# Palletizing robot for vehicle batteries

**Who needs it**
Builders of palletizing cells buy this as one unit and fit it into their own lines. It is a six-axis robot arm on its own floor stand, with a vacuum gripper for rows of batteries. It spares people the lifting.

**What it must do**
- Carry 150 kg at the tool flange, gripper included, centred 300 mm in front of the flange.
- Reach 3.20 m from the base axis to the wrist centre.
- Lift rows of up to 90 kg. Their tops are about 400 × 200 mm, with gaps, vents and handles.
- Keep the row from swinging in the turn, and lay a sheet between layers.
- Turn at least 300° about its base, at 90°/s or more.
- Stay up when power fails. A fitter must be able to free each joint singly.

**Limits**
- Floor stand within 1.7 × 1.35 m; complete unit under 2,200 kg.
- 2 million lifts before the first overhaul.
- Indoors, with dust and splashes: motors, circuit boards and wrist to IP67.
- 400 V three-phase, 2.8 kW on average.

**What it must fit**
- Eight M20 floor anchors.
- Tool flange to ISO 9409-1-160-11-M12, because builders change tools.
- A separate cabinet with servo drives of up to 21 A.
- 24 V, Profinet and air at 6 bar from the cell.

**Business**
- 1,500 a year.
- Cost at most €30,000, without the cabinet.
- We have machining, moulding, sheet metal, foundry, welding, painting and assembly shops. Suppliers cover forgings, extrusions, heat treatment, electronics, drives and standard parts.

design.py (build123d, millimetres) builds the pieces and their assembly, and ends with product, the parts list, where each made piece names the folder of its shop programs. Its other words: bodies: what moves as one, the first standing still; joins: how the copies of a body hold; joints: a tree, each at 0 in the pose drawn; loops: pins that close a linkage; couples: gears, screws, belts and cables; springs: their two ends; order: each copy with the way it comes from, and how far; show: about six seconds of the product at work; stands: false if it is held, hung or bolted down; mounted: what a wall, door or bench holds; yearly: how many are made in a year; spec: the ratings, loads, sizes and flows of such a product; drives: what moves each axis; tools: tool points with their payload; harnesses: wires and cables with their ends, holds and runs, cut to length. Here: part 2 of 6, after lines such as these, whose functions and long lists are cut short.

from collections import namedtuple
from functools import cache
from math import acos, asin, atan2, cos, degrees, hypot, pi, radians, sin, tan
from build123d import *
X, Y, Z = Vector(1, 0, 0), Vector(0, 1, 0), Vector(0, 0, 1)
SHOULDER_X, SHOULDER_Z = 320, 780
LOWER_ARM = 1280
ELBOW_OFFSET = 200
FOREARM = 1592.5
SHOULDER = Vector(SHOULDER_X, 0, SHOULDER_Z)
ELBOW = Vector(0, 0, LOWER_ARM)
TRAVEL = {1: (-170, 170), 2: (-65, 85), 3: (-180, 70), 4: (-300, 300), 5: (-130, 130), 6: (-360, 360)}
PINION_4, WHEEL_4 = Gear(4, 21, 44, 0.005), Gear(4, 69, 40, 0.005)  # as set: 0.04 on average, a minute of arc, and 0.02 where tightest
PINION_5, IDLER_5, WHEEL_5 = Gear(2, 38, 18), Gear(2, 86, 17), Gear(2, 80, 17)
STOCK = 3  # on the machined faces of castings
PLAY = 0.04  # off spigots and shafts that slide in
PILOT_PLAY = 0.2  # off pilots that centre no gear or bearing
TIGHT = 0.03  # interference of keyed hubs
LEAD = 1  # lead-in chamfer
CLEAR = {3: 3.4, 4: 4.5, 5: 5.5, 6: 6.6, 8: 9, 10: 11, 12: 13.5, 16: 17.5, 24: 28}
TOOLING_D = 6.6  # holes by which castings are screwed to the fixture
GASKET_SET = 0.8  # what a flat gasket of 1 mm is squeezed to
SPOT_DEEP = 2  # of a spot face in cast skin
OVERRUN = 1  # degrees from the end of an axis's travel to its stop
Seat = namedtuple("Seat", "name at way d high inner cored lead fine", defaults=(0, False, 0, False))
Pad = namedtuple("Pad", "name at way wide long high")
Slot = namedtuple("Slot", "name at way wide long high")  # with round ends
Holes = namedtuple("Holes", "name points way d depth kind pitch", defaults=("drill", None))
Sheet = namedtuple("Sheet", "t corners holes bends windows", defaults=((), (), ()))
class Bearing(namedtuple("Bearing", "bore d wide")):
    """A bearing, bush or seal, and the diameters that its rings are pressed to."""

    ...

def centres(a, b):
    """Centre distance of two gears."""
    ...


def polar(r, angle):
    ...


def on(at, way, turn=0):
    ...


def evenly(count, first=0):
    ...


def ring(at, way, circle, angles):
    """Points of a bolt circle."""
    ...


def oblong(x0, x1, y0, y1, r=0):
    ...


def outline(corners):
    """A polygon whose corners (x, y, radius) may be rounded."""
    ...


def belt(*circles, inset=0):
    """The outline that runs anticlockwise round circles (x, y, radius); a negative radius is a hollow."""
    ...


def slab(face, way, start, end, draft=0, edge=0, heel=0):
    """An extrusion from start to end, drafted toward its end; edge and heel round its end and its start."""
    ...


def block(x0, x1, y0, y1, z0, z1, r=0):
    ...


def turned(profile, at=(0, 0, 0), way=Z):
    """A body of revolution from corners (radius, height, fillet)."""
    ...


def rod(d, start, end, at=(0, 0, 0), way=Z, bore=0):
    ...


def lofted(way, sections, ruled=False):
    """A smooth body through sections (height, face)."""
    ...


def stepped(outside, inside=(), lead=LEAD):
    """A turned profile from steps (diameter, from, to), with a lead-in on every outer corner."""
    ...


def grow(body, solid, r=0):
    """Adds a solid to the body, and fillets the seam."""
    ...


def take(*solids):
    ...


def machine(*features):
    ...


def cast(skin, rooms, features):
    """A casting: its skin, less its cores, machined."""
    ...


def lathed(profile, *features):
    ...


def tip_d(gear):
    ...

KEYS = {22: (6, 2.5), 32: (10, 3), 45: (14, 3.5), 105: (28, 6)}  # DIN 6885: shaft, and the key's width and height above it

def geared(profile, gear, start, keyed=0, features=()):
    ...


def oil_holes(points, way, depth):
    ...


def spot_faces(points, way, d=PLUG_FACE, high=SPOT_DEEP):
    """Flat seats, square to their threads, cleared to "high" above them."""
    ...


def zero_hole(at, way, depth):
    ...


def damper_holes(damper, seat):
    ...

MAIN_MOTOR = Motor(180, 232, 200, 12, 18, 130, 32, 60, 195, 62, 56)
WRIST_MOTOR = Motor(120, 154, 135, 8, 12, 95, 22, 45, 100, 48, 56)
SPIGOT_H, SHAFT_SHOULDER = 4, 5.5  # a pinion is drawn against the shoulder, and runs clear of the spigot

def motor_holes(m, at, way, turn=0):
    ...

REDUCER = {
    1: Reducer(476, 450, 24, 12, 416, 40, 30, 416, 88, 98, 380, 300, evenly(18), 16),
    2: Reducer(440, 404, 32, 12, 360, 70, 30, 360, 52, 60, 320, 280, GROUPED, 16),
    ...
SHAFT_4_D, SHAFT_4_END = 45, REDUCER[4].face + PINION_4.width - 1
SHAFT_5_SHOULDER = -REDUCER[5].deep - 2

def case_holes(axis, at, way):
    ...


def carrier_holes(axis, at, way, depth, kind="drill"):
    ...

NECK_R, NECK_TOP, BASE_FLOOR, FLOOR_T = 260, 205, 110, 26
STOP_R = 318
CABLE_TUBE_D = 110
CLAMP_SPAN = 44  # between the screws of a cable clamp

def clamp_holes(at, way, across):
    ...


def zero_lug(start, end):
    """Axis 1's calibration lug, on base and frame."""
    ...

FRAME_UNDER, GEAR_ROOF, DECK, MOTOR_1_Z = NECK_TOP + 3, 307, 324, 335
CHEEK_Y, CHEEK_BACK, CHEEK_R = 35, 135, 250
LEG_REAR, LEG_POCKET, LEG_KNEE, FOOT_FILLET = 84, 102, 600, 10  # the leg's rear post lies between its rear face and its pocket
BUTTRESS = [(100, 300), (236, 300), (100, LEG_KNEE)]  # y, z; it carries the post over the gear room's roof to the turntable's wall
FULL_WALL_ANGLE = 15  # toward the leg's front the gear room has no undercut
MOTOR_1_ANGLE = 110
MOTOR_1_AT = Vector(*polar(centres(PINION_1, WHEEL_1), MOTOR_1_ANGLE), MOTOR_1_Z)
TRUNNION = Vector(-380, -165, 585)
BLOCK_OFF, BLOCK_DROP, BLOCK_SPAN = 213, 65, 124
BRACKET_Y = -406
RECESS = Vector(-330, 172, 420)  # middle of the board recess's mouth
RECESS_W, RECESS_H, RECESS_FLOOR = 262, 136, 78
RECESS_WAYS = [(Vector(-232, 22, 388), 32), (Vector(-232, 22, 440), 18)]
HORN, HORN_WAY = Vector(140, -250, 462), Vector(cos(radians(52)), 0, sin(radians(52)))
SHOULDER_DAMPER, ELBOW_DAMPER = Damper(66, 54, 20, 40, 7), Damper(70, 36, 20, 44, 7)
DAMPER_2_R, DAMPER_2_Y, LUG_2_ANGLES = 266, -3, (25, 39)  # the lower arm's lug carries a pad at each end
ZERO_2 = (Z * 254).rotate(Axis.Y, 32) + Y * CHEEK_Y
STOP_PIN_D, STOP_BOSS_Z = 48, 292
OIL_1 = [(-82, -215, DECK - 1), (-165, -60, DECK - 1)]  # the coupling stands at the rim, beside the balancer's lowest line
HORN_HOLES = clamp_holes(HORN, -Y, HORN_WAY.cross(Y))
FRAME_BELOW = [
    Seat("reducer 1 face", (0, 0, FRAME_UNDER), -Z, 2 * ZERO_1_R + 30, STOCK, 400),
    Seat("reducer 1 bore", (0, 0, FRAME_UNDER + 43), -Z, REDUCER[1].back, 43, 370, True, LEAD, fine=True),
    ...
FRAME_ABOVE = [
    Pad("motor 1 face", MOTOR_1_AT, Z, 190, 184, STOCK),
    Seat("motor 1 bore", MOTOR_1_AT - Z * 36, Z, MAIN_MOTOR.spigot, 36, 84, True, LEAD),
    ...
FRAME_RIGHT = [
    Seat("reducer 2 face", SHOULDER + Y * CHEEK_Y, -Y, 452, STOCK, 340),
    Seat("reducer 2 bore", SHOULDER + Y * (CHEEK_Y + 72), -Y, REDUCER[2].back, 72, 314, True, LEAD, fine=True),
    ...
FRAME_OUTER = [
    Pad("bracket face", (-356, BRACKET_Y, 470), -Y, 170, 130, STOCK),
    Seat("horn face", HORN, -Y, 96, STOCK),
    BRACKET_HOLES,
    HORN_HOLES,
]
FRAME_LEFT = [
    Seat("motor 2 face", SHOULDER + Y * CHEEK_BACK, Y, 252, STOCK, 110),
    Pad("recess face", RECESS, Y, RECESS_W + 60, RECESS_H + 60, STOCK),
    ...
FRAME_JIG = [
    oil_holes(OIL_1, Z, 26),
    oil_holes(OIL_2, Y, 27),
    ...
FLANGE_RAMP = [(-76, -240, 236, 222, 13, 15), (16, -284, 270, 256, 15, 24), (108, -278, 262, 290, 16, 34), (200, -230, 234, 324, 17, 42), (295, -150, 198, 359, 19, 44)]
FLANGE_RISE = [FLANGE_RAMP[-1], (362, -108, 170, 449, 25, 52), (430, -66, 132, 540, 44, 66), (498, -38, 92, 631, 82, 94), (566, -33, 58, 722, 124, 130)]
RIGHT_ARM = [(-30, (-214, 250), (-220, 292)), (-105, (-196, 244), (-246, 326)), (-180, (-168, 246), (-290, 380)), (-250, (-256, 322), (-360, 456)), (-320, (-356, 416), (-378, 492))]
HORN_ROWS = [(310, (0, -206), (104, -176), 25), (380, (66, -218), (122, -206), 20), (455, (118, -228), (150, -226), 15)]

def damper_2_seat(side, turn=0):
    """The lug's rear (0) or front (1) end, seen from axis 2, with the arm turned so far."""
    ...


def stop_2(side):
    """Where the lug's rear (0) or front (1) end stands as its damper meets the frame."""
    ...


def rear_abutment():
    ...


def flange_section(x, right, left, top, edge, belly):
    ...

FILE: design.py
@cache
def frame_skin():
    seat = TRUNNION.Z - BLOCK_DROP + STOCK
    face, back = CHEEK_Y - STOCK, CHEEK_BACK + STOCK
    turntable = turned([(0, FRAME_UNDER - STOCK), (NECK_R, FRAME_UNDER - STOCK), (NECK_R - 4, DECK, 16), (0, DECK)])
    with BuildPart() as flange:
        add([lofted(X, [flange_section(*row) for row in rows]) for rows in (FLANGE_RAMP, FLANGE_RISE)])
        end, rim = SHOULDER_DAMPER.thick, DAMPER_2_R + SHOULDER_DAMPER.long / 2
        take(stop_2(1) * slab(outline([(-200, 150), (end, 150), (end, rim, 12), (60, rim + 6), (60, 400), (-200, 400)]), Y, -100, 150))
    with BuildPart() as stop_boss:
        add(slab(belt((STOP_R, 0, 46), (215, 0, 62)), Z, STOP_BOSS_Z - STOCK, 450, draft=-3, heel=5))
        add(slab(outline([(200, 280), (400, 280), (400, 480), (295, 340), (200, 306)]), Y, -100, 100), mode=Mode.INTERSECT)
        add(turntable)
        fillet(stop_boss.edges(Select.NEW).sort_by(Axis.Z)[0], FOOT_FILLET)
    leg = [(LEG_REAR, 300), (200, 300), (295, 342), (470, 565), (440, 640), (96, 780), (LEG_REAR, LEG_KNEE, 200)]
    drum = [(0, face), (CHEEK_R, face, 5), (CHEEK_R - 2, face + 36, 14), (208, face + 52, 20), (200, back - 6, 16), (124, back - 6), (120, back), (0, back)]
    left_arm = [(-120, 240), (-235, 230), (-330, 340, 60), (-470, 340, 20), (-470, seat), (-280, seat, 10), (-172, 470, 40), (-168, 340, 10), (-120, 316)]
    with BuildPart() as skin:
        add(turned(drum, SHOULDER, Y))
        grow(skin, slab(outline(leg), Y, face + 4, back - 18, edge=8, heel=3))
        add(slab(outline(BUTTRESS), X, LEG_REAR, LEG_POCKET, edge=6, heel=6))
        grow(skin, turntable, FOOT_FILLET)
        add(flange.part)
        add(stop_boss.part)
        add(rear_abutment())
        add(slab(belt((416, 1002, 24), (SHOULDER_X + ZERO_2.X, SHOULDER_Z + ZERO_2.Z, 15)), Y, face + 2, face + 40, edge=4))  # calibration lug
        add(zero_lug(FRAME_UNDER - STOCK, FRAME_UNDER + 22))
        add(lofted(X, [(x, belt((*a, 25), (*b, 25))) for x, a, b in RIGHT_ARM]))
        add(slab(outline([(-472, 392, 30), (-305, 392, 20), (-248, 486, 8), (-284, seat), (-472, seat)]), Y, -352, BRACKET_Y + 2, edge=6, heel=6))
        add(slab(outline(oblong(-424, -294, 424, 516, 14)), Y, -380, BRACKET_Y - STOCK))
        add(slab(outline(left_arm), Y, 22, 70, edge=5, heel=5))
        box = oblong(RECESS.X - RECESS_W / 2 - 15, RECESS.X + RECESS_W / 2 + 15, RECESS.Z - RECESS_H / 2 - 17, RECESS.Z + RECESS_H / 2 + 17, 20)
        add(slab(outline(box), Y, 60, RECESS.Y + STOCK))
        add(lofted(Z, [(z, belt((*a, r), (*b, r))) for z, a, b, r in HORN_ROWS]))
        add(slab(belt(*((p.X, p.Z, 17) for p in HORN_HOLES.points)), Y, HORN.Y - STOCK, HORN.Y + 42, edge=8))
        x, y, _ = MOTOR_1_AT
        add(slab(outline(oblong(x - 93, x + 93, y - 90, y + 90, 34)), Z, MOTOR_1_Z + STOCK, 270, edge=20))
        add(slab(belt((0, 0, 78), (-92, 20, 14), (-92, -20, 14)), Z, DECK - 5, DECK + 4))
        add([rod(28, -10, STOCK, p) for p in OIL_1])
    return skin.part


@cache
def frame_rooms():
    with BuildPart() as gears:
        r = REDUCER[1].back / 2 - STOCK
        add(Rot(0, 0, MOTOR_1_ANGLE) * turned([(0, 160), (r, 160), (r, FRAME_UNDER + 38), (r + 28, FRAME_UNDER + 50, 12), (r + 28, GEAR_ROOF, 14), (0, GEAR_ROOF)]))
        full_wall = outline([(-NECK_R, 160), (r + 1, 160), (r + 1, GEAR_ROOF, 14), (-NECK_R, GEAR_ROOF)])
        add(Rot(0, 0, FULL_WALL_ANGLE) * slab(full_wall, Y, -NECK_R, NECK_R), mode=Mode.INTERSECT)
        add(rod(CABLE_TUBE_D + 8, 200, DECK + 10))
        add(rod(MAIN_MOTOR.spigot - 2 * STOCK, -42, 10, MOTOR_1_AT))
    r, s = REDUCER[2].back / 2 - STOCK, MAIN_MOTOR.spigot / 2 - STOCK
    shoulder = turned([(0, 20), (r, 20), (r, CHEEK_BACK - 23, 4), (s, CHEEK_BACK - 23), (s, 160), (0, 160)], SHOULDER, Y)
    with BuildPart() as window:
        add(slab(outline([(118, 356, 30), (262, 372, 50), (262, 528, 66), (118, 560, 50)]), Y, 20, 150))
        add(slab(outline([(LEG_POCKET, 334, 14), (200, 334, 60), (290, 368, 30), (414, 536, 6), (250, 520, 220), (LEG_POCKET, 656, 10)]), Y, 150, 60, edge=6))
    way, d = RECESS_WAYS[0]
    with BuildPart() as recess:
        mouth = oblong(RECESS.X - RECESS_W / 2, RECESS.X + RECESS_W / 2, RECESS.Z - RECESS_H / 2, RECESS.Z + RECESS_H / 2, 10)
        add(slab(outline(mouth), Y, RECESS.Y + 30, RECESS_FLOOR, edge=4))
        add(rod(d, -10, 70, way, Y))
    swing = slab(outline([(-480, 517), (-420, 431, 20), (-420, 330), (-480, 330)]), Y, TRUNNION.Y - 209, TRUNNION.Y + 209)  # of the balancer's flange
    way_in = rod(REDUCER[2].d + 18, -170, CHEEK_Y - STOCK - 1, SHOULDER, Y)  # of reducer 2
    pocket = slab(outline([(-404, 358, 12), (-322, 358, 20), (-280, 330, 8), (-264, 350, 8), (-264, 470, 12), (-404, 470, 12)]), Y, 10, 60, edge=6)
    return [gears.part, shoulder, window.part, recess.part, swing, way_in, pocket]


def make_frame():
    machining = FRAME_BELOW + FRAME_ABOVE + FRAME_RIGHT + FRAME_OUTER + FRAME_LEFT + FRAME_JIG
    return cast(frame_skin(), frame_rooms(), machining)


# ---------------------------------------------------------------- lower arm: axis 2 at the origin, axis 3 up z

HUB_R, HUB_FLOOR = 185, 26
HUB_2_Y = CHEEK_Y - REDUCER[2].face
DRUM_Y = -115  # the arm housing's face for reducer 3
HUB_3_Y = DRUM_Y - REDUCER[3].face
CRANK_R, CRANK_ANGLE = 240, 198
CRANK = Vector(polar(CRANK_R, CRANK_ANGLE)[0], TRUNNION.Y, polar(CRANK_R, CRANK_ANGLE)[1])
EAR_GAP, EAR_OUT, EAR_BORE = 32, 56, 50  # from the middle of the rod eye
WEB_R, EYE_ROOM = 200, 56  # the hub's thick wall under the ears, which clears the rod, and its hollow for the eye
ARM_SIDE = [(0, 0, HUB_R), (-50, 250, 300), (-782, 850, 1000), (6, LOWER_ARM, 174), (-2126, 700, -2000), (-522, 330, -400)]
# Rows: z; x of the rear edge, the outer face's two creases and the front edge; y of the outer face, the bevels' feet and the inner face
ARM_ROWS = [
    (-210, -215, -90, 90, 235, -74, -66, -56, -50),
    (-105, -215, -80, 100, 250, -112, -96, -62, -52),
    (0, -212, -55, 130, 266, -186, -140, -76, -56),
    (105, -190, -22, 165, 272, -268, -172, -92, -60),
    (210, -164, 2, 184, 274, -314, -192, -108, -66),
    (330, -146, 10, 180, 270, -322, -202, -124, -78),
    (500, -140, 6, 162, 260, -323, -212, -148, -100),
    (700, -146, -10, 142, 248, -327, -222, -176, -130),
    (900, -160, -30, 122, 236, -333, -232, -198, -160),
    (1040, -170, -44, 110, 226, -334, -236, -202, -174),
    (1160, -182, -60, 100, 210, -298, -228, -196, -178),
    (1280, -212, -90, 104, 212, -244, -216, -190, -179),
    (1390, -212, -100, 104, 212, -218, -208, -186, -179),
    (1490, -212, -100, 104, 212, -212, -204, -186, -179),
]
ARM_WALL = 13
ARM_CLAMPS = [Vector(46, -330, 412), Vector(46, -340, 940)]  # the bosses on the outer face
ARM_CLAMP_WALL = 32
ARM_BOSSES = [((107, 985), (111, 960), -340), ((5, 970), (9, 945), -340), ((121, 640), (121, 636), -333)]
ARM_SPOTS = [(41, -326, 275), (28, -324, 240), (135, -324, 240), (121, -320, 210)]
LUG_2_TOP = CHEEK_Y - 8
DAMPERS_2 = [damper_2_seat(side) for side in (0, 1)]
DAMPER_3_Y = -192
DAMPERS_3 = [Plane((x, DAMPER_3_Y, LOWER_ARM - below), x_dir=Z, z_dir=way) for x, below, way in ((-166, 205, -X), (203, 160, X))]
ZERO_3, ZERO_3_GAP = (Z * 203).rotate(Axis.Y, 147) + Y * -129, 26

CARRIER_2 = carrier_holes(2, (0, HUB_2_Y - HUB_FLOOR, 0), -Y, HUB_FLOOR + 1)
CARRIER_3 = carrier_holes(3, ELBOW + Y * (HUB_3_Y - HUB_FLOOR), -Y, HUB_FLOOR + 1)
ARM_CLAMP_HOLES = Holes("cable clamps", [p + X * (s * CLAMP_SPAN / 2) for p in ARM_CLAMPS for s in (-1, 1)], -Y, CLEAR[6], ARM_CLAMP_WALL + 1)
ARM_INNER = [
    Seat("shoulder rim", (0, HUB_2_Y + 4, 0), Y, 376, STOCK, 220),
    Seat("carrier 2 register", (0, HUB_2_Y, 0), Y, REDUCER[2].core, 4, 220, lead=LEAD, fine=True),
    Seat("elbow rim", ELBOW + Y * (HUB_3_Y + 4), Y, 330, STOCK, 180),
    Seat("carrier 3 register", ELBOW + Y * HUB_3_Y, Y, REDUCER[3].core, 4, 180, lead=LEAD, fine=True),
    Seat("inner ear", CRANK + Y * EAR_OUT, Y, 70, STOCK),
    Pad("lug top", (141, LUG_2_TOP, 226), Y, 120, 120, STOCK),
    zero_hole((ZERO_2.X, LUG_2_TOP, ZERO_2.Z), Y, 16),
    zero_hole(ELBOW + ZERO_3 - Y * ZERO_3_GAP, Y, 16),
]
ARM_OUTER = [
    Seat("shoulder screw face", (0, HUB_2_Y - HUB_FLOOR, 0), -Y, 308, STOCK, 236),
    Seat("elbow screw face", ELBOW + Y * (HUB_3_Y - HUB_FLOOR), -Y, 272, STOCK, 196),
    Seat("outer ear", CRANK - Y * EAR_OUT, -Y, 70, STOCK),
    Seat("pin bore", CRANK + Y * (EAR_OUT + 1), -Y, EAR_BORE, 2 * EAR_OUT + 1, lead=LEAD),
    CARRIER_2,
    CARRIER_3,
    ARM_CLAMP_HOLES,
    Holes("accessory bosses", [(x, y, z) for a, b, y in ARM_BOSSES for x, z in ((a, b) if a[1] - b[1] > 20 else (a,))], -Y, 8, 12, "tap"),
    Holes("spot faces", ARM_SPOTS, -Y, 26, 8, "flat"),
    Holes("accessory holes", [Vector(p) + Y * 8 for p in ARM_SPOTS], -Y, 10, 20, "tap"),
]
ARM_JIG = [damper_holes(pad, seat) for pad, seats in ((SHOULDER_DAMPER, DAMPERS_2), (ELBOW_DAMPER, DAMPERS_3)) for seat in seats]


def arm_section(row, wall=0):
    _, x0, f0, f1, x1, outer, foot, heel, inner = row
    if wall:  # the rows stand 20 outside the side outline
        rise = (foot - outer) * (20 + wall) / (f0 - x0 + x1 - f1) * 2 - 1.4 * wall
        x0, x1, f0, f1 = x0 + 20 + wall, x1 - 20 - wall, f0 + 5, f1 - 5
        outer, foot, heel, inner = outer + wall, foot - rise, heel + 2, inner - wall
    corners = [(x0, foot), (f0, outer, 30), (f1, outer, 30), (x1, foot), (x1, heel), (x1 - 80 + 2 * wall, inner, 30), (x0 + 80 - 2 * wall, inner, 30), (x0, heel)]
    return outline([(*c, 10) if wall and len(c) == 2 else c for c in corners])


@cache
def lower_arm_skin():
    inner, outer = (CRANK.Y + s * (EAR_OUT + STOCK) for s in (1, -1))
    with BuildPart() as ears:
        add(slab(belt((CRANK.X, CRANK.Z, 50), (0, 0, HUB_R - 3)), Y, -36, outer, edge=8))
        add(slab(outline([(-320, 0), (-320, outer - 1), (-150, outer - 1, 40), (-45, -78), (-45, 0)]), Z, -300, 300), mode=Mode.INTERSECT)
        take(turned([(HUB_R - 16, 30), (WEB_R, 60, 20), (WEB_R, -inner, 4), (320, -inner), (320, 30)], way=-Y))
    with BuildPart() as lug:
        near, far = (DAMPER_2_R + s * (SHOULDER_DAMPER.long / 2 + 2) for s in (-1, 1))
        add(Rot(0, 90, 0) * turned([(near - 22, -118), (near - 22, -66), (near, -40, 30), (near, LUG_2_TOP + STOCK), (far, LUG_2_TOP + STOCK), (far, -40, 30), (far + 22, -74), (far + 22, -118)], way=Y))
        add(slab(outline([(0, 0), *(polar(400, 90 - a) for a in LUG_2_ANGLES)]), Y, -130, 40), mode=Mode.INTERSECT)
        foot = outline([(-20, -30), (-90, -80), (-90, -118), (70, -118), (70, -80), (20, -30)])
        add(Rot(0, sum(LUG_2_ANGLES) / 2, 0) * slab(foot, Z, near + 4, far - 4))
    with BuildPart() as skin:
        add(lofted(Z, [(row[0], arm_section(row)) for row in ARM_ROWS]))
        add(slab(belt(*ARM_SIDE), Y, -400, 0), mode=Mode.INTERSECT)
        rim = HUB_2_Y + 4 + STOCK
        add(turned([(0, rim - 14), (112, rim - 14, 6), (120, rim), (176, rim), (HUB_R - 2, -72), (0, -72)], way=Y))
        rim = HUB_3_Y + 4 + STOCK
        add(turned([(90, rim - 20), (100, rim), (148, rim), (156, rim - 26), (90, rim - 26)], ELBOW, Y))
        add(ears.part)
        add(lug.part)
        pad = outline(oblong(-ELBOW_DAMPER.long / 2 - 2, ELBOW_DAMPER.long / 2 + 2, -ELBOW_DAMPER.wide / 2 - 2, ELBOW_DAMPER.wide / 2 + 2, 6))
        add([seat * slab(pad, Z, 0, -50, draft=-5, edge=5) for seat in DAMPERS_3])
        add(turned([(0, -66), (20, -66), (13, -ZERO_3_GAP, 2), (0, -ZERO_3_GAP)], ELBOW + ZERO_3, Y))
        for p in ARM_CLAMPS:
            add(slab(belt((p.X - 22, p.Z, 17), (p.X + 22, p.Z, 17)), Y, p.Y + 14, p.Y, draft=12, edge=2))
        for a, b, y in ARM_BOSSES:
            add(slab(belt((*a, 18), (*b, 18)), Y, y + 22, y, draft=12, edge=2))
    return skin.part


@cache
def lower_arm_rooms():
    with BuildPart() as room:
        add(lofted(Z, [(row[0], arm_section(row, ARM_WALL)) for row in ARM_ROWS[3:11]]))
        add(slab(belt(*ARM_SIDE, inset=ARM_WALL - 2), Y, -400, 0), mode=Mode.INTERSECT)
        for at, y, r, land in (((0, 0, 0), HUB_2_Y, 167, 124), (ELBOW, HUB_3_Y, 153, 104)):
            floor = HUB_FLOOR + STOCK - y
            add(turned([(0, floor - 6), (land - 4, floor - 6), (land, floor), (r, floor, 6), (r + 8, 380), (0, 380)], at, -Y))
        for p in ARM_CLAMPS:
            take(slab(outline(oblong(p.X - 50, p.X + 50, p.Z - 16, p.Z + 16, 8)), Y, p.Y, p.Y + ARM_CLAMP_WALL))
        take(*[seat * block(-60, 60, -70, 70, -deep, 0) for seat, deep in zip(DAMPERS_3, (24, 34))])  # backing of the stops
    with BuildPart() as slot:
        add(slab(outline(oblong(-320, -100, -200, 90)), Y, CRANK.Y - EAR_GAP, CRANK.Y + EAR_GAP))
        take(rod(2 * WEB_R, -300, 0, way=Y))
        add(rod(2 * EYE_ROOM, -EAR_GAP + 6, EAR_GAP - 6, CRANK, Y))
    return [room.part, slot.part]


def make_lower_arm():
    return cast(lower_arm_skin(), lower_arm_rooms(), ARM_INNER + ARM_OUTER + ARM_JIG)


# ---------------------------------------------------------------- arm housing: axis 3 at the origin

AXIS_4 = Z * ELBOW_OFFSET
DRIVE_4 = AXIS_4 + Y * centres(PINION_4, WHEEL_4)
MOTOR_3_Y, HOUSING_FRONT, HOUSING_REAR, GEARHEAD_4_X = -25, 300, -215, -150
FRONT_BEARING, REAR_BEARING = Bearing(140, 190, 32), Bearing(110, 150, 25)  # taper rollers 32928 and 32922
FRONT_BEARING_X, REAR_BEARING_X = 250, -94  # the shoulders in the housing
# The gearhead sits in an eccentric ring, which is turned to set the mesh before the flange is tightened
ECCENTRIC, ECCENTRICITY = Bearing(REDUCER[4].back, 158, 48), 0.2
BORE_4 = DRIVE_4 + Vector(GEARHEAD_4_X, 0, ECCENTRICITY)
LOCK_AT, LOCK_WAY = BORE_4 + X * (ECCENTRIC.wide / 2), Y.rotate(Axis.X, 180 / REDUCER[4].count)  # between two flange screws
ECCENTRIC_LOCK = Holes("ring lock", [LOCK_AT + LOCK_WAY * 101], LOCK_WAY, 6, 25, "tap")
ZERO_4_R, ZERO_4_ANGLE = 141, 138  # from the left, over the top
ZERO_4 = Vector(polar(ZERO_4_R, ZERO_4_ANGLE))
GEAR_CASE = [(0, ELBOW_OFFSET, 162), (DRIVE_4.Y, ELBOW_OFFSET, 124)]
# Rows: x, y from and to, z from and to, corner radius, and how far the right side swells out to form axis 3's stop
BARREL = [
    (-170, -108, 108, 94, 346, 84, 0),
    (-127, -107, 107, 97, 346, 84, 0),
    (-84, -107, 106, 100, 346, 84, 0),
    (-41, -108, 106, 101, 346, 84, 0),
    (2, -111, 106, 101, 347, 85, 0),
    (45, -115, 107, 99, 348, 88, 1),
    (88, -120, 110, 96, 348, 94, 7),
    (131, -127, 114, 90, 348, 102, 24),
    (174, -134, 120, 82, 347, 113, 56),
    (217, -137, 125, 75, 345, 123, 77),
    (260, -138, 131, 69, 342, 130, 57),
    (HOUSING_FRONT + STOCK, -137, 137, 63, 337, 135, 0),
]
SWELLING_CORE = [(-90, 140, 276, 138, 280, 50), (-135, 165, 270, 150, 260, 40), (-160, 205, 262, 180, 248, 24), (-186, 210, 246, 188, 228, 16)]  # y, x, z, radius
TOP_PAD = 356
HARNESS_TOP, LINES_TOP, CONDUIT_TOP = Vector(50, 6, TOP_PAD), Vector(172, -8, TOP_PAD), Vector(264, 84, TOP_PAD - 18)
CONDUIT_SPAN = 60
CONDUIT_HOLES = Holes("conduit clamp", ring(CONDUIT_TOP, Z, CONDUIT_SPAN, (-36, 144)), Z, 6, 14, "tap")
TOP_HOLES = [clamp_holes(p, Z, Y.rotate(Axis.Z, a)) for p, a in ((HARNESS_TOP, 70), (LINES_TOP, 40))]
ACCESSORY_BOSS = Vector(-17, -106, 300)
OIL_3 = [(x, MOTOR_3_Y - 10 - SPOT_DEEP, 0) for x in (-118, 118)]


def along(face, inset, count, first=0):
    """Points evenly spaced round an outline, so far inside it."""
    wire = belt(*face, inset=inset).outer_wire()
    return [wire.position_at((k + first) / count) for k in range(count)]


CASE_3 = case_holes(3, Y * DRUM_Y, -Y)
CASE_4 = case_holes(4, DRIVE_4 + X * GEARHEAD_4_X, -X)
MOTOR_3_HOLES = motor_holes(MAIN_MOTOR, Y * MOTOR_3_Y, Y)
GEAR_CASE_HOLES = Holes("gear cover", [(HOUSING_REAR, p.X, p.Y) for p in along(GEAR_CASE, 6.5, 14)], -X, 6, 14, "tap")
ELBOW_BRACKET_HOLES = Holes("elbow bracket", [(x, MOTOR_3_Y, -122) for x in (-45, 45)], Y, 8, 16, "tap")
HOUSING_RIGHT = [
    Seat("reducer 3 face", Y * DRUM_Y, -Y, REDUCER[3].d + 8, 30, 280),
    Seat("reducer 3 bore", Y * (DRUM_Y + 57), -Y, REDUCER[3].back, 57, 250, True, LEAD, fine=True),
    Seat("motor 3 bore", Y * (MOTOR_3_Y + 4), -Y, MAIN_MOTOR.spigot, 34, 84, True, fine=True),
    CASE_3,
    zero_hole(ZERO_3, -Y, 38),
]
HOUSING_LEFT = [Pad("motor 3 face", (0, MOTOR_3_Y, -30), Y, 190, 242, STOCK), MOTOR_3_HOLES, ELBOW_BRACKET_HOLES, spot_faces(OIL_3, Y)]
HOUSING_BACK = [
    Pad("cover face", (HOUSING_REAR, 70, ELBOW_OFFSET), -X, 500, 350, STOCK),
    Seat("rear bearing", AXIS_4 + X * REAR_BEARING_X, -X, REAR_BEARING.seat, 29, 104, True, LEAD, fine=True),
    Seat("gearhead face", DRIVE_4 + X * GEARHEAD_4_X, -X, REDUCER[4].d + 4, STOCK + 2, 140),
    Seat("gearhead bore", BORE_4 + X * 36, -X, ECCENTRIC.d, 36, 112, True, LEAD, fine=True),
    CASE_4,
    GEAR_CASE_HOLES,
]
HOUSING_NOSE = [
    Seat("front face", AXIS_4 + X * HOUSING_FRONT, X, 2 * ZERO_4_R + 24, STOCK, 170),
    Seat("front bearing and seal", AXIS_4 + X * FRONT_BEARING_X, X, FRONT_BEARING.seat, HOUSING_FRONT - FRONT_BEARING_X, 144, True, LEAD, fine=True),
    zero_hole(AXIS_4 + Vector(HOUSING_FRONT, ZERO_4.X, ZERO_4.Y), X, 16),
]
HOUSING_JIG = [oil_holes(OIL_3, Y, 22), *TOP_HOLES, CONDUIT_HOLES, ECCENTRIC_LOCK, Holes("accessory boss", [ACCESSORY_BOSS], -Y, 8, 8, "tap")]


def barrel_section(y0, y1, z0, z1, r, swell, wall=0):
    """A rounded box whose right side swells out."""
    corners = oblong(y0 + wall, y1 - wall, z0 + wall, z1 - wall, r - wall)
    box = outline([(0, z0 + wall), *corners[1:], corners[0]]).outer_wire()
    points = [box.position_at(k / 32) for k in range(32)]
    rises = [min(0, (p - Y * ELBOW_OFFSET).normalized().X) ** 2 for p in points]
    return Face(Wire(Edge.make_spline([p - X * swell * rise for p, rise in zip(points, rises)], periodic=True, parameters=range(33))))


def barrel(wall=0):
    return lofted(X, [(x, barrel_section(*sizes, 0 if wall else swell, wall)) for x, *sizes, swell in BARREL])


def zero_block(start, end):
    """Axis 4's calibration lug, on housing and tube."""
    return Rot(0, 0, ZERO_4_ANGLE) * slab(outline([(122, -26), (ZERO_4_R + 8, -15, 6), (ZERO_4_R + 8, 15, 6), (122, 26)]), Z, start, end, edge=4)


def elbow_sweep():
    """The room through which the lower arm's dampers swing. It leaves a flat for each on the swelling."""
    ends = [Rot(0, -end - s * OVERRUN, 0) * Pos(-ELBOW) for end, s in zip(TRAVEL[3], (-1, 1))]
    rear, front = (Plane(end * seat.location).offset(ELBOW_DAMPER.thick) for end, seat in zip(ends, DAMPERS_3))
    tip = front.origin + front.x_dir * (rear.origin - front.origin).dot(rear.z_dir) / front.x_dir.dot(rear.z_dir)
    a, b = tip - front.x_dir * 200, tip - rear.x_dir * 200
    corners = [(tip.X, tip.Z, 20), (b.X, b.Z, 20), (0, b.Z, 20), (0, 0, 20), (a.X, 0, 20), (a.X, a.Z, 20)]
    return slab(outline(corners), Y, -260, DAMPER_3_Y + ELBOW_DAMPER.wide / 2 + 14, edge=13)


@cache
def arm_housing_skin():
    face, back = DRUM_Y - STOCK, MOTOR_3_Y + STOCK
    with BuildPart() as skin:
        add(barrel())
        take(elbow_sweep())
        fillet(skin.edges(Select.NEW), 8)
        grow(skin, turned([(0, face), (HUB_R, face), (HUB_R, face + 36, 8), (166, face + 48, 10), (160, back - 13, 12), (0, back - 13)], way=Y))
        add(slab(outline([(-92, -138, 60), (92, -138, 60), (92, 90, 26), (-92, 90, 26)]), Y, back - 20, back))
        grow(skin, slab(belt(*GEAR_CASE), X, HOUSING_REAR - STOCK, -160, edge=10))
        add(turned([(0, -190), (121, -190), (119, -136, 10), (102, -134, 4), (100, GEARHEAD_4_X + 34, 5), (0, GEARHEAD_4_X + 34)], DRIVE_4, X))
        finger = belt((ZERO_3.X, ZERO_3.Z, 12), (0.8 * ZERO_3.X, 0.8 * ZERO_3.Z, 20))
        add(slab(finger, Y, ZERO_3.Y, ZERO_3.Y + 36, edge=3))
        add(turned([(0, -30), (16, -30), (12, 0, 2), (0, 0)], ACCESSORY_BOSS, -Y))
        for p in (HARNESS_TOP, LINES_TOP):
            add(turned([(0, -24), (38, -24), (35, 0, 2), (0, 0)], p))
        add(slab(belt(*((p.X, p.Y, 13) for p in CONDUIT_HOLES.points)), Z, 250, CONDUIT_TOP.Z, edge=2))
        add(on(AXIS_4, X) * zero_block(HOUSING_FRONT + STOCK, HOUSING_FRONT - 44))
    return skin.part


@cache
def arm_housing_rooms():
    r, s = REDUCER[3].back / 2 - STOCK, MAIN_MOTOR.spigot / 2 - STOCK
    drum = turned([(0, -170), (r, -170), (r, MOTOR_3_Y - 28, 4), (s, MOTOR_3_Y - 28), (s, 10), (0, 10)], way=Y)
    front, rear = FRONT_BEARING.d / 2, REAR_BEARING.d / 2
    mouth, shoulder = REAR_BEARING_X - 29, REAR_BEARING_X - STOCK
    bores = [(0, -200), (rear + 5, -200), (rear + 5, mouth, 2), (rear - STOCK, mouth), (rear - STOCK, shoulder), (rear - 8, shoulder), (rear - 8, 110)]
    bores += [(front - 9, 200), (front - 9, FRONT_BEARING_X + STOCK), (front - STOCK, FRONT_BEARING_X + STOCK), (front - STOCK, 350), (0, 350)]
    hollow = lofted(Y, [(y, outline(oblong(*sizes))) for y, *sizes in SWELLING_CORE])
    with BuildPart() as room:
        add(barrel(11))
        add(block(REAR_BEARING_X + 14, 280, -200, 200, 0, 400), mode=Mode.INTERSECT)
        take(turned([(0, 236), (front + 12, 236, 4), (front + 16, 290), (0, 290)], AXIS_4, X))
        take(turned([(0, -140), (HUB_R + 12, -140), (HUB_R + 4, -82), (166, -68), (160, -40), (100, -30), (0, -30)], way=Y))
        take(turned([(0, -140), (94, -140), (94, -72, 12), (0, -72)], DRIVE_4, X))
        add(turned(bores, AXIS_4, X))
        add(hollow - rod(2 * front + 30, 236, 300, AXIS_4, X))
        add(slab(belt(*GEAR_CASE, inset=16), X, -260, -174, edge=3))
        add(Pos(AXIS_4) * block(-200, GEARHEAD_4_X - STOCK, 60, 100, -42, 42))
        add(turned([(0, -200), (105, -200), (105, GEARHEAD_4_X - STOCK), (76, GEARHEAD_4_X - STOCK), (76, -118), (83, -117), (83, -84), (0, -84)], DRIVE_4, X))
    return [drum, room.part]


def make_arm_housing():
    machining = HOUSING_RIGHT + HOUSING_LEFT + HOUSING_BACK + HOUSING_NOSE + HOUSING_JIG
    return cast(arm_housing_skin(), arm_housing_rooms(), machining)


GEAR_COVER_X, GEAR_COVER_RIM = -252, 10
REAR_SEAL = Bearing(95, 120, 12)
REAR_CLAMP = Vector(-300, 150, ELBOW_OFFSET + 20)
OIL_4 = [Vector(GEAR_COVER_X - 2, DRIVE_4.Y + 20, ELBOW_OFFSET + z) for z in (-70, 70)]
LIFTING_EAR = min(along(GEAR_CASE, -12, 14, 0.5), key=lambda p: p.X - 2 * p.Y)
GEAR_COVER_TOOLING = Holes("tooling", [p - X * SPOT_DEEP for p in OIL_4], -X, TOOLING_D, 14)
GEAR_COVER_INSIDE = [
    Pad("joint face", (HOUSING_REAR, 70, ELBOW_OFFSET), X, 500, 390, STOCK),
    Seat("seal bore", AXIS_4 + X * -258, X, REAR_SEAL.d, 13, 74, True),
]
GEAR_COVER_SCREWS = Holes("screws", GEAR_CASE_HOLES.points, X, CLEAR[6], GEAR_COVER_RIM + 1)
GEAR_COVER_OUTSIDE = [spot_faces(OIL_4, -X, 30)]
GEAR_COVER_JIG = [
    oil_holes(OIL_4, -X, 13),
    Holes("lifting ear", [(HOUSING_REAR, LIFTING_EAR.X, LIFTING_EAR.Y)], X, 12, 18),
    clamp_holes(REAR_CLAMP, -X, Z),
]


@cache
def gear_cover_skin():
    with BuildPart() as skin:
        add(slab(belt(*GEAR_CASE), X, HOUSING_REAR + STOCK, HOUSING_REAR - GEAR_COVER_RIM, draft=3))
        grow(skin, slab(belt(*GEAR_CASE, inset=12.5), X, HOUSING_REAR, GEAR_COVER_X, draft=3, edge=14), 1.5)
        grow(skin, turned([(0, 240), (74, 240), (70, 262, 3), (0, 262)], AXIS_4, -X), 3)
        post = belt((REAR_CLAMP.Y, REAR_CLAMP.Z - 22, 15), (REAR_CLAMP.Y, REAR_CLAMP.Z + 22, 15))
        grow(skin, slab(post, X, -246, REAR_CLAMP.X, draft=3), 4)
        add([turned([(0, -4), (13, -4), (12, SPOT_DEEP), (0, SPOT_DEEP)], p, -X) for p in OIL_4])
        root = LIFTING_EAR + (Vector(0, ELBOW_OFFSET) - LIFTING_EAR).normalized() * 22
        add(slab(belt((LIFTING_EAR.X, LIFTING_EAR.Y, 15), (root.X, root.Y, 18)), X, HOUSING_REAR + STOCK, HOUSING_REAR - 16, draft=3, edge=2))
    return skin.part


@cache
def gear_cover_rooms():
    with BuildPart() as room:
        add(slab(belt(*GEAR_CASE, inset=18), X, HOUSING_REAR + STOCK + 1, GEAR_COVER_X + 7, draft=3, edge=8))
        add(turned([(0, 230), (57, 230), (52, 264), (0, 264)], AXIS_4, -X))
    return [room.part]


def make_gear_cover():
    return cast(gear_cover_skin(), gear_cover_rooms(), [*GEAR_COVER_INSIDE, GEAR_COVER_SCREWS, *GEAR_COVER_OUTSIDE, *GEAR_COVER_JIG])


# ---------------------------------------------------------------- arm tube and extender: axis 4 is z, x points to the left

TUBE_R, TUBE_WALL, TUBE_BORE = 100, 9, 60
TUBE_REAR, TUBE_FRONT, WRIST_LENGTH = -264, 700, 500
WHEEL_4_BORE, LOCKNUT_M, LOCKNUT_T, WHEEL_4_X = 105, 100, 20, -221
PRELOAD_SHIM = Bearing(WHEEL_4_BORE + 6, 123, 2)  # between wheel and rear bearing; picked to preload the pair
WHEEL_4_SHOULDER = REAR_BEARING_X - REAR_BEARING.wide - PRELOAD_SHIM.wide
SHOULDER_FILLET, FLARE_FILLET = 1.5, 4
FRONT_SEAL = Bearing(160, 190, 15)
JOINT_CIRCLE, JOINT_PILOT, WRIST_CIRCLE, WRIST_PILOT = 146, 120, 232, 192
# The bulkhead shuts extender and wrist off from the open tube. The plugs of motors 5 and 6 pass its hole, so the wrist comes off whole;
# a split grommet is laid round the cables and pushed home by hand through the side window
BULKHEAD_WAY, BULKHEAD_BUNDLE = 42, 18
BULKHEAD = Sheet(4, oblong(-59.5, 59.5, -59.5, 59.5, 59.4), [(0, 0, BULKHEAD_WAY)])
BULKHEAD_GASKET = Sheet(1, BULKHEAD.corners, [(0, 0, 100)])
JOINT_DEEP, JOINT_BORE = 5 + BULKHEAD.t + GASKET_SET, 100
SIDE_COVER_X, SIDE_COVER_Z = -102, 545
SIDE_COVER_SHAPE = [(0, -104, 18), (48, -50, 20), (48, 72, 24), (16, 98, 20), (-16, 98, 20), (-48, 72, 24), (-48, -50, 20)]
SIDE_COVER = Sheet(3, SIDE_COVER_SHAPE, [(0, -84, CLEAR[6]), (16, 84, CLEAR[6]), (-16, 84, CLEAR[6])])
SIDE_COVER_HOLES = Holes("side cover", [(SIDE_COVER_X, u, SIDE_COVER_Z + v) for u, v, _ in SIDE_COVER.holes], -X, 6, 12, "tap")
TUBE_CLAMP = Vector(16, 0, 575)
SHOULDER_4 = FRONT_BEARING_X + FRONT_BEARING.wide
# Turned steps (diameter, from, to): seal land, locknut thread, wheel seat, rear journal, shank, its cone, front journal, seal land
TUBE_STEPS = [
    (REAR_SEAL.bore, TUBE_REAR, -241),
    (LOCKNUT_M, -241, WHEEL_4_X - 3),
    (LOCKNUT_M - 3, WHEEL_4_X - 3, WHEEL_4_X + 1),
    (WHEEL_4_BORE + TIGHT, WHEEL_4_X + 1, WHEEL_4_SHOULDER),
    (REAR_BEARING.journal, WHEEL_4_SHOULDER, REAR_BEARING_X + 7),
    (118, REAR_BEARING_X + 7, 130),
    (138, 235, 240),
    (FRONT_BEARING.journal, 240, SHOULDER_4),
    (FRONT_SEAL.bore, SHOULDER_4, HOUSING_FRONT + 3),
]

TUBE_KEYWAY = Slot("keyway", (WHEEL_4_BORE / 2 - 10, 0, (WHEEL_4_X + WHEEL_4_SHOULDER) / 2), X, KEYS[WHEEL_4_BORE][0], 90, 11)
TUBE_SIDE = [Pad("cover face", (SIDE_COVER_X, 0, SIDE_COVER_Z), -X, 130, 224, STOCK), SIDE_COVER_HOLES]
TUBE_END = Holes("extender", ring((0, 0, TUBE_FRONT), Z, JOINT_CIRCLE, evenly(12, 15)), Z, 12, 23, "tap")
TUBE_JIG = [TUBE_END, clamp_holes(TUBE_CLAMP, -X, Y), zero_hole(ZERO_4 + Z * TUBE_STEPS[-1][2], -Z, 24)]


def side_window(scale_by, start, end):
    return slab(outline([(u * scale_by[0], SIDE_COVER_Z + v * scale_by[1], r * 0.8) for u, v, r in SIDE_COVER_SHAPE]), X, start, end)


@cache
def arm_tube_skin():
    rear, front, flare = TUBE_REAR - STOCK, TUBE_FRONT + STOCK, HOUSING_FRONT
    profile = [(0, rear), (58, rear), (58, REAR_BEARING_X), (62, REAR_BEARING_X + 4), (62, 128), (73, 236), (73, 277), (83, 279), (83, flare), (136, flare)]
    profile += [(136, flare + 22, 12), (TUBE_R + 2, flare + 84, 120), (TUBE_R, 470, 200), (TUBE_R, front), (0, front)]
    with BuildPart() as skin:
        add(turned(profile))
        add(side_window((1.12, 1.06), -60, SIDE_COVER_X - STOCK))
        add(zero_block(flare, flare + 25))
    return skin.part


@cache
def arm_tube_rooms():
    r, bore = TUBE_R - TUBE_WALL, TUBE_BORE / 2
    profile = [(0, -330), (bore, -330), (bore, -110, 30), (46, -70, 30), (46, 150, 30), (50, 290, 40), (62, 325, 24), (r + 8, 346, 14), (r, 400, 60)]
    profile += [(r, TUBE_FRONT - 32, 10), (JOINT_BORE / 2, TUBE_FRONT - 32), (JOINT_BORE / 2, 770), (0, 770)]
    with BuildPart() as room:
        add(turned(profile))
        take(side_window((1.12, 1.06), -84, -110))
        add(side_window((0.8, 0.72), -40, -130))
        take(slab(belt((-22, TUBE_CLAMP.Z, 12), (22, TUBE_CLAMP.Z, 12)), X, TUBE_CLAMP.X, 100))
    return [room.part]


def tube_turning():
    """The turned outside, from the rear end to the back of the flare."""
    *steps, (shank, _, cone), (wide, start, _), (journal, lead, shoulder), (land, _, flare) = TUBE_STEPS
    profile = stepped(TUBE_STEPS[: len(steps) + 1])[:-4] + [(shank / 2, cone), (wide / 2, start), (wide / 2, lead), (journal / 2, lead + 3)]
    return profile + [(journal / 2, shoulder, SHOULDER_FILLET), (land / 2 - LEAD, shoulder), (land / 2, shoulder + LEAD), (land / 2, flare, FLARE_FILLET)]


def make_arm_tube():
    flare = TUBE_STEPS[-1][2]
    with BuildPart() as tube:
        add(arm_tube_skin())
        take(*arm_tube_rooms())
        take(turned([(0, TUBE_REAR), *tube_turning(), (170, flare), (170, -300), (0, -300)]))
        machine(Seat("front face", Z * TUBE_FRONT, Z, 220, 5), Seat("pilot", Z * (TUBE_FRONT - JOINT_DEEP), Z, JOINT_PILOT, JOINT_DEEP, lead=LEAD))
        machine(TUBE_KEYWAY, *TUBE_SIDE, *TUBE_JIG)
    return tube.part


EXTENDER = FOREARM - WRIST_LENGTH - TUBE_FRONT
EXTENDER_FLANGE = 21
EXTENDER_REAR = Holes("tube screws", ring((0, 0, 0), -Z, JOINT_CIRCLE, evenly(12, 15)), -Z, CLEAR[12], EXTENDER_FLANGE + 1)
EXTENDER_FRONT = Holes("wrist screws", ring(Z * EXTENDER, Z, WRIST_CIRCLE, evenly(12, 15)), Z, CLEAR[12], EXTENDER_FLANGE + 1)


def extender_profile(s=0):
    """With s of stock on the turned faces."""
    r, end, back = TUBE_R - TUBE_WALL, EXTENDER, EXTENDER - EXTENDER_FLANGE
    rear, front = (JOINT_PILOT - PILOT_PLAY) / 2 + s, (WRIST_PILOT - PILOT_PLAY) / 2 + s
    outside = [(52, -5 - s), (rear - LEAD, -5 - s), (rear, -4 - s), (rear, -s), (TUBE_R, -s), (TUBE_R, 10, 30), (TUBE_R + 5, 40, 100)]
    outside += [(TUBE_R + 5, 150, 100), (TUBE_R, 178, 30), (TUBE_R, back - 12, 6), (105, back - STOCK - 1), (105, back - s), (130, back - s)]
    outside += [(130, end + s), (front, end + s), (front, end + 4 + s), (front - LEAD, end + 5 + s), (r, end + 5 + s)]
    return outside + [(r, EXTENDER_FLANGE + 10, 6), (84, EXTENDER_FLANGE + STOCK + 1), (84, EXTENDER_FLANGE + s), (52, EXTENDER_FLANGE + s)]


def extender_skin(s=0):
    with BuildPart() as skin:
        add(turned(extender_profile(s)))
        add(slab(outline(oblong(-18, 18, 4, 40, 5)), X, 6 - TUBE_R, -TUBE_R - 6, edge=1.5))  # datum pad
        add(Rot(0, 0, 30) * turned([(0, TUBE_R - 4), (9, TUBE_R - 4), (7, TUBE_R + 8, 1.5), (0, TUBE_R + 8)], Z * 80, -X))
    return skin.part


def make_extender():
    return cast(extender_skin(), [], [EXTENDER_REAR, EXTENDER_FRONT])


WHEEL_4_LONG = WHEEL_4_SHOULDER - WHEEL_4_X
WHEEL_4_BLANK = stepped([(tip_d(WHEEL_4), 0, WHEEL_4.width), (144, WHEEL_4.width, WHEEL_4_LONG)], [(WHEEL_4_BORE, 0, WHEEL_4_LONG)], 0.5)
# With axis 4 at zero, a key reaches through the wheel to the three gearhead screws behind it
WHEEL_4_HOLES = [
    Holes("access", ring(X * DRIVE_4.Y, -Z, REDUCER[4].circle, (150, 180, 210)), -Z, 16, WHEEL_4.width + 1),
    Holes("puller", ring((0, 0, 0), -Z, 180, evenly(3, 60)), -Z, 12, 24, "tap"),
]
SPANNER_HOLES = [Holes("spanner", [(*polar(ECCENTRIC.d / 2, a), ECCENTRIC.wide - 7)], Vector(polar(1, a)), 6, 5) for a in evenly(8)]
PINION_4_BLANK = stepped([(tip_d(PINION_4), 0, PINION_4.width)], [(SHAFT_4_D - TIGHT, 0, PINION_4.width)], 0.5)


def eccentric_profile(bore):
    return stepped([(ECCENTRIC.d - 2 * PLAY, 0, ECCENTRIC.wide)], [(bore, 0, ECCENTRIC.wide)], 0.5)


def make_eccentric_ring():
    return lathed(eccentric_profile(ECCENTRIC.bore - 0.5), Seat("bore", Y * -ECCENTRICITY, Z, ECCENTRIC.bore, ECCENTRIC.wide), *SPANNER_HOLES)


def make_wheel_4():
    return geared(WHEEL_4_BLANK, WHEEL_4, 0, WHEEL_4_BORE, WHEEL_4_HOLES)


def make_pinion_4():
    return geared(PINION_4_BLANK, PINION_4, 0, SHAFT_4_D)


# ---------------------------------------------------------------- wrist: its centre at the origin, axis 5 along y

OVAL = [(0, 0, 143), (-342, 0, 92)]
WRIST_HALF, FORK_HALF, THROAT_X = 135, 104, -190
IDLER_X = -centres(IDLER_5, WHEEL_5)
MOTOR_5_AT = Vector(IDLER_X - centres(PINION_5, IDLER_5), -112, 0)
SUPPORT_BEARING, IDLER_BEARING = Bearing(90, 115, 13), Bearing(25, 47, 12)  # 61818 and 6005
HUB_D, HUB_CIRCLE, IDLER_SPIGOT = 98, 120, 20
DAMPERS_5 = [(THROAT_X, 0, z) for z in (-35, 35)]
OVAL_SCREWS = along(OVAL, 15, 26, 0.5)
OVAL_DOWELS = [(p.X, p.Y) for k, p in enumerate(along(OVAL, 15, 26)) if k in (2, 7, 17, 18)]
FORK_ZERO, TILT_ZERO = ((X * 156).rotate(Axis.Y, -a) for a in (95, 45))  # in line with axis 5 raised by 50 degrees

CASE_5 = case_holes(5, Y * -WRIST_HALF, -Y)
OVAL_HOLES = Holes("gear cover", [(p.X, -WRIST_HALF, p.Y) for p in OVAL_SCREWS], -Y, 8, 17, "tap")
CABLE_COVER_HOLES = Holes("cable cover", [(p.X, WRIST_HALF, p.Y) for p in along(OVAL, 9, 10, 0.5)], Y, 6, 13, "tap")
HUB_HOLES = Holes("support hub", ring(Y * WRIST_HALF, Y, HUB_CIRCLE, evenly(6, 30)), Y, 8, 16, "tap")
SHIELD_HOLES = Holes("heat shield", [(-190, WRIST_HALF, z) for z in (-50, 50)], Y, 6, 12, "tap")
WRIST_HOLES = Holes("extender", ring(X * -WRIST_LENGTH, -X, WRIST_CIRCLE, evenly(12, 15)), -X, 12, 23, "tap")
WRIST_TOOLING = Holes("tooling", DAMPERS_5, X, 5, 42)
WRIST_RIGHT = [
    Pad("gear cover face", (-146, -WRIST_HALF, 0), -Y, 610, 310, STOCK),
    Seat("reducer 5 bore", Y * (1 - FORK_HALF), -Y, REDUCER[5].front, WRIST_HALF - FORK_HALF + 1, 122, True, LEAD, fine=True),
    Seat("support bore, in line", Y * (WRIST_HALF + 0.5), -Y, HUB_D, WRIST_HALF - FORK_HALF + 1, 52, True, fine=True),
    Seat("motor 5 bore", MOTOR_5_AT + Y * 4, -Y, WRIST_MOTOR.spigot, 27, 49, True),
    Holes("idler pin", [(IDLER_X, -WRIST_HALF, 0)], -Y, IDLER_SPIGOT, 8, "ream"),
    Holes("idler screw", [(IDLER_X, -WRIST_HALF, 0)], -Y, 10, 35, "tap"),
    motor_holes(WRIST_MOTOR, (MOTOR_5_AT.X, -WRIST_HALF, 0), -Y)._replace(depth=29),
    CASE_5,
    OVAL_HOLES,
]
WRIST_LEFT = [
    Pad("cable cover face", (-146, WRIST_HALF, 0), Y, 610, 310, STOCK),
    Pad("motor 5 face", MOTOR_5_AT, Y, 124, 124, STOCK),
    CABLE_COVER_HOLES,
    HUB_HOLES,
    SHIELD_HOLES,
    zero_hole(FORK_ZERO + Y * (WRIST_HALF - 5), Y, WRIST_HALF - FORK_HALF - 3),
]
WRIST_BACK = [
    Seat("flange face", X * -WRIST_LENGTH, -X, 276, STOCK, 170),
    Seat("pilot", X * (7 - WRIST_LENGTH), -X, WRIST_PILOT, 7, 146, lead=LEAD),
    WRIST_HOLES,
]
WRIST_JIG = [Holes("dampers", DAMPERS_5, X, 6, 11, "tap")]


def zero_ear(at, start, end):
    """Axis 5's calibration lug, on fork and tilt housing."""
    return slab(belt((at.X, at.Z, 11), (0.7 * at.X, 0.7 * at.Z, 16)), Y, start, end)


@cache
def wrist_skin():
    rear = -WRIST_LENGTH - STOCK
    with BuildPart() as skin:
        add(turned([(0, rear), (130, rear), (132, -400, 300), (133, -250, 200), (112, -110), (0, -110)], way=X))
        grow(skin, slab(belt(*OVAL), Y, -WRIST_HALF - STOCK, WRIST_HALF + STOCK))
        add(zero_ear(FORK_ZERO, FORK_HALF, WRIST_HALF - 5))
    return skin.part


@cache
def wrist_rooms():
    x, floor = MOTOR_5_AT.X, MOTOR_5_AT.Y + STOCK
    throat = [(200, -190), (200, 190), (-214, 190), (-214, 82, 12), (THROAT_X, 50, 6), (THROAT_X, -50, 6), (-214, -82, 12), (-214, -190)]
    with BuildPart() as fork:
        add(slab(outline(throat), Y, -FORK_HALF, FORK_HALF))
        add(rod(REDUCER[5].front - 2 * STOCK, -170, 0, way=Y))
        add(rod(HUB_D - 2 * STOCK, 0, 170, way=Y))
    with BuildPart() as room:
        add(turned([(0, -550), (92, -550), (92, -470), (120, -466, 10), (121, -228, 10), (0, -228)], way=X))
        add(block(-600, 0, floor, 112, -200, 200), mode=Mode.INTERSECT)
        add(slab(outline(oblong(x - 79, x + 79, -79, 79, 26)), Y, floor, 170))
        add(slab(belt((x - 40, 0, 74), (-352, 0, 62)), Y, 60, 170))
        add(rod(WRIST_MOTOR.spigot - 2 * STOCK, -170, 0, X * x, Y))
    return [fork.part, room.part]


def make_wrist_housing():
    return cast(wrist_skin(), wrist_rooms(), [WRIST_TOOLING] + WRIST_RIGHT + WRIST_LEFT + WRIST_BACK + WRIST_JIG)


OVAL_EAVES, OVAL_TOP, OVAL_GRIP = 180, 209, 32
OVAL_FACE = [(4, 0, 80), (-336, 0, 52)]
OIL_5 = [(-196, 6 - OVAL_TOP, 34), (-34, 15 - OVAL_TOP, -92)]
OVAL_INSIDE = [
    Pad("joint face", (-146, -WRIST_HALF, 0), Y, 610, 310, STOCK),
    Holes("screws", OVAL_HOLES.points, Y, CLEAR[8], OVAL_GRIP + 2),
]
OVAL_OUTSIDE = [
    Holes("counterbores", [(p.X, 10 - OVAL_TOP, p.Y) for p in OVAL_SCREWS], -Y, 19, OVAL_TOP - 10 - WRIST_HALF - OVAL_GRIP, "flat"),
    Holes("jacking counterbores", [(x, 10 - OVAL_TOP, z) for x, z in OVAL_DOWELS], -Y, 13, 22, "flat"),
    Holes("plug faces", [Vector(p) - Y * 16 for p in OIL_5], -Y, 28, 16, "flat"),
    oil_holes(OIL_5, -Y, 15),
    Holes("accessory holes", [(x, -OVAL_TOP, z) for x, z in ((-98, 42), (-98, -42), (-118, 8), (-152, -8))], -Y, 6, 5, "flat"),
]


def oval_dome(side, inset, eaves, top, start):
    """Straight sides to the eaves, then a broad bevel up to a flat face."""
    rows = [(start, belt(*OVAL, inset=inset)), (eaves, belt(*OVAL, inset=inset + 2)), (top, belt(*OVAL_FACE, inset=inset / 8))]
    dome = lofted(Y, [(side * y, face) for y, face in rows], ruled=True)
    return dome.fillet(8, [e for e in dome.edges() if e.bounding_box().size.Y < 0.01 and abs(e.center().Y) > start + 1])


@cache
def oval_cover_skin():
    with BuildPart() as skin:
        add(oval_dome(-1, 0, OVAL_EAVES, OVAL_TOP, WRIST_HALF - STOCK))
        take(turned([(0, OVAL_TOP - 5), (64, OVAL_TOP - 5, 3), (71, OVAL_TOP + 1), (0, OVAL_TOP + 1)], X * 4, -Y))
        take(*[turned([(0, OVAL_TOP - 2), (r, OVAL_TOP - 2, 2), (r + 5, OVAL_TOP + 1), (0, OVAL_TOP + 1)], at, -Y) for at, r in (((-250, 0, 0), 26), ((-146, 0, 30), 20))])
    return skin.part


@cache
def oval_cover_rooms():
    with BuildPart() as room:
        add(oval_dome(-1, 26, OVAL_EAVES + 5, OVAL_TOP - 11, WRIST_HALF - STOCK - 1))
        take(*[turned([(0, -12), (11, -12, 3), (14, 10), (0, 10)], p, -Y) for p in OIL_5])
    return [room.part]


def make_oval_cover():
    return cast(oval_cover_skin(), oval_cover_rooms(), OVAL_INSIDE + OVAL_OUTSIDE)


CABLE_EAVES, CABLE_TOP, CABLE_COVER_GRIP = 176, 205, 20
CABLE_COVER_INSIDE = [
    Pad("joint face", (-146, WRIST_HALF, 0), -Y, 610, 310, STOCK),
    Holes("screws", CABLE_COVER_HOLES.points, -Y, CLEAR[6], CABLE_COVER_GRIP + 2),
]
OUTRIGGER_AT, OUTRIGGER_WAY, OUTRIGGER_SCREWS = Vector(-245, CABLE_TOP, -25), X.rotate(Axis.Y, -20), (-25, 25)
OUTRIGGER_HOLES = Holes("outrigger", [OUTRIGGER_AT + OUTRIGGER_WAY * x for x in OUTRIGGER_SCREWS], Y, 6, 12, "tap")
CABLE_COVER_OUTSIDE = [Holes("counterbores", [Vector(p) + Y * 55 for p in CABLE_COVER_HOLES.points], Y, 11, 55 - CABLE_COVER_GRIP, "flat"), OUTRIGGER_HOLES]


@cache
def cable_cover_skin():
    return oval_dome(1, 0, CABLE_EAVES, CABLE_TOP, WRIST_HALF - STOCK)


@cache
def cable_cover_rooms():
    with BuildPart() as room:
        add(oval_dome(1, 7, CABLE_EAVES - 4, CABLE_TOP - 6, WRIST_HALF - STOCK - 1))
        take(*[turned([(0, -10), (8, -10), (11, 70), (0, 70)], p, Y) for p in CABLE_COVER_HOLES.points])
        take(*[turned([(0, -21), (7, -21, 3), (8, 0), (0, 0)], p, Y) for p in OUTRIGGER_HOLES.points])
    return [room.part]


def make_cable_cover():
    return cast(cable_cover_skin(), cable_cover_rooms(), CABLE_COVER_INSIDE + CABLE_COVER_OUTSIDE)


GEARS_5_Y = SHAFT_5_SHOULDER - WHEEL_5.width - REDUCER[5].thick - WRIST_HALF  # outer faces of the three gears
PINION_5_LONG, PINION_5_SEAT = MOTOR_5_AT.Y - SHAFT_SHOULDER - GEARS_5_Y, WRIST_MOTOR.reach + 7 - SHAFT_SHOULDER
PINION_5_BLANK = stepped([(38, 0, PINION_5_LONG - PINION_5.width), (tip_d(PINION_5), PINION_5_LONG - PINION_5.width, PINION_5_LONG)], [(WRIST_MOTOR.shaft - TIGHT, 0, PINION_5_SEAT), (30, PINION_5_SEAT, PINION_5_LONG)], 0.5)
IDLER_5_BLANK = stepped([(tip_d(IDLER_5), 0, IDLER_5.width), (64, IDLER_5.width, 27)], [(IDLER_BEARING.seat, 0, 12), (42, 12, 15), (IDLER_BEARING.seat, 15, 27)], 0.5)
WHEEL_5_BLANK = stepped([(tip_d(WHEEL_5), 0, WHEEL_5.width)], [(WRIST_MOTOR.shaft - TIGHT, 0, WHEEL_5.width)], 0.5)
IDLER_FACE = -GEARS_5_Y - WRIST_HALF
IDLER_PIN_END = IDLER_FACE - 0.5
IDLER_PIN = stepped([(IDLER_SPIGOT - 0.02, -7, 0), (31, 0, IDLER_FACE - 27), (IDLER_BEARING.journal, IDLER_FACE - 27, IDLER_PIN_END)], [(CLEAR[10], -7, IDLER_PIN_END)], 0.5)
# Reducer 5 alone locates the tilt housing, within 0.02; the hub floats 0.1 and follows it before its screws are tightened.
# The support bearing slides on the hub, where an O-ring seals it and stops it creeping
HUB_JOURNAL, HUB_SEAL, HUB_GROOVE = SUPPORT_BEARING.bore - 0.02, 85, 39.5
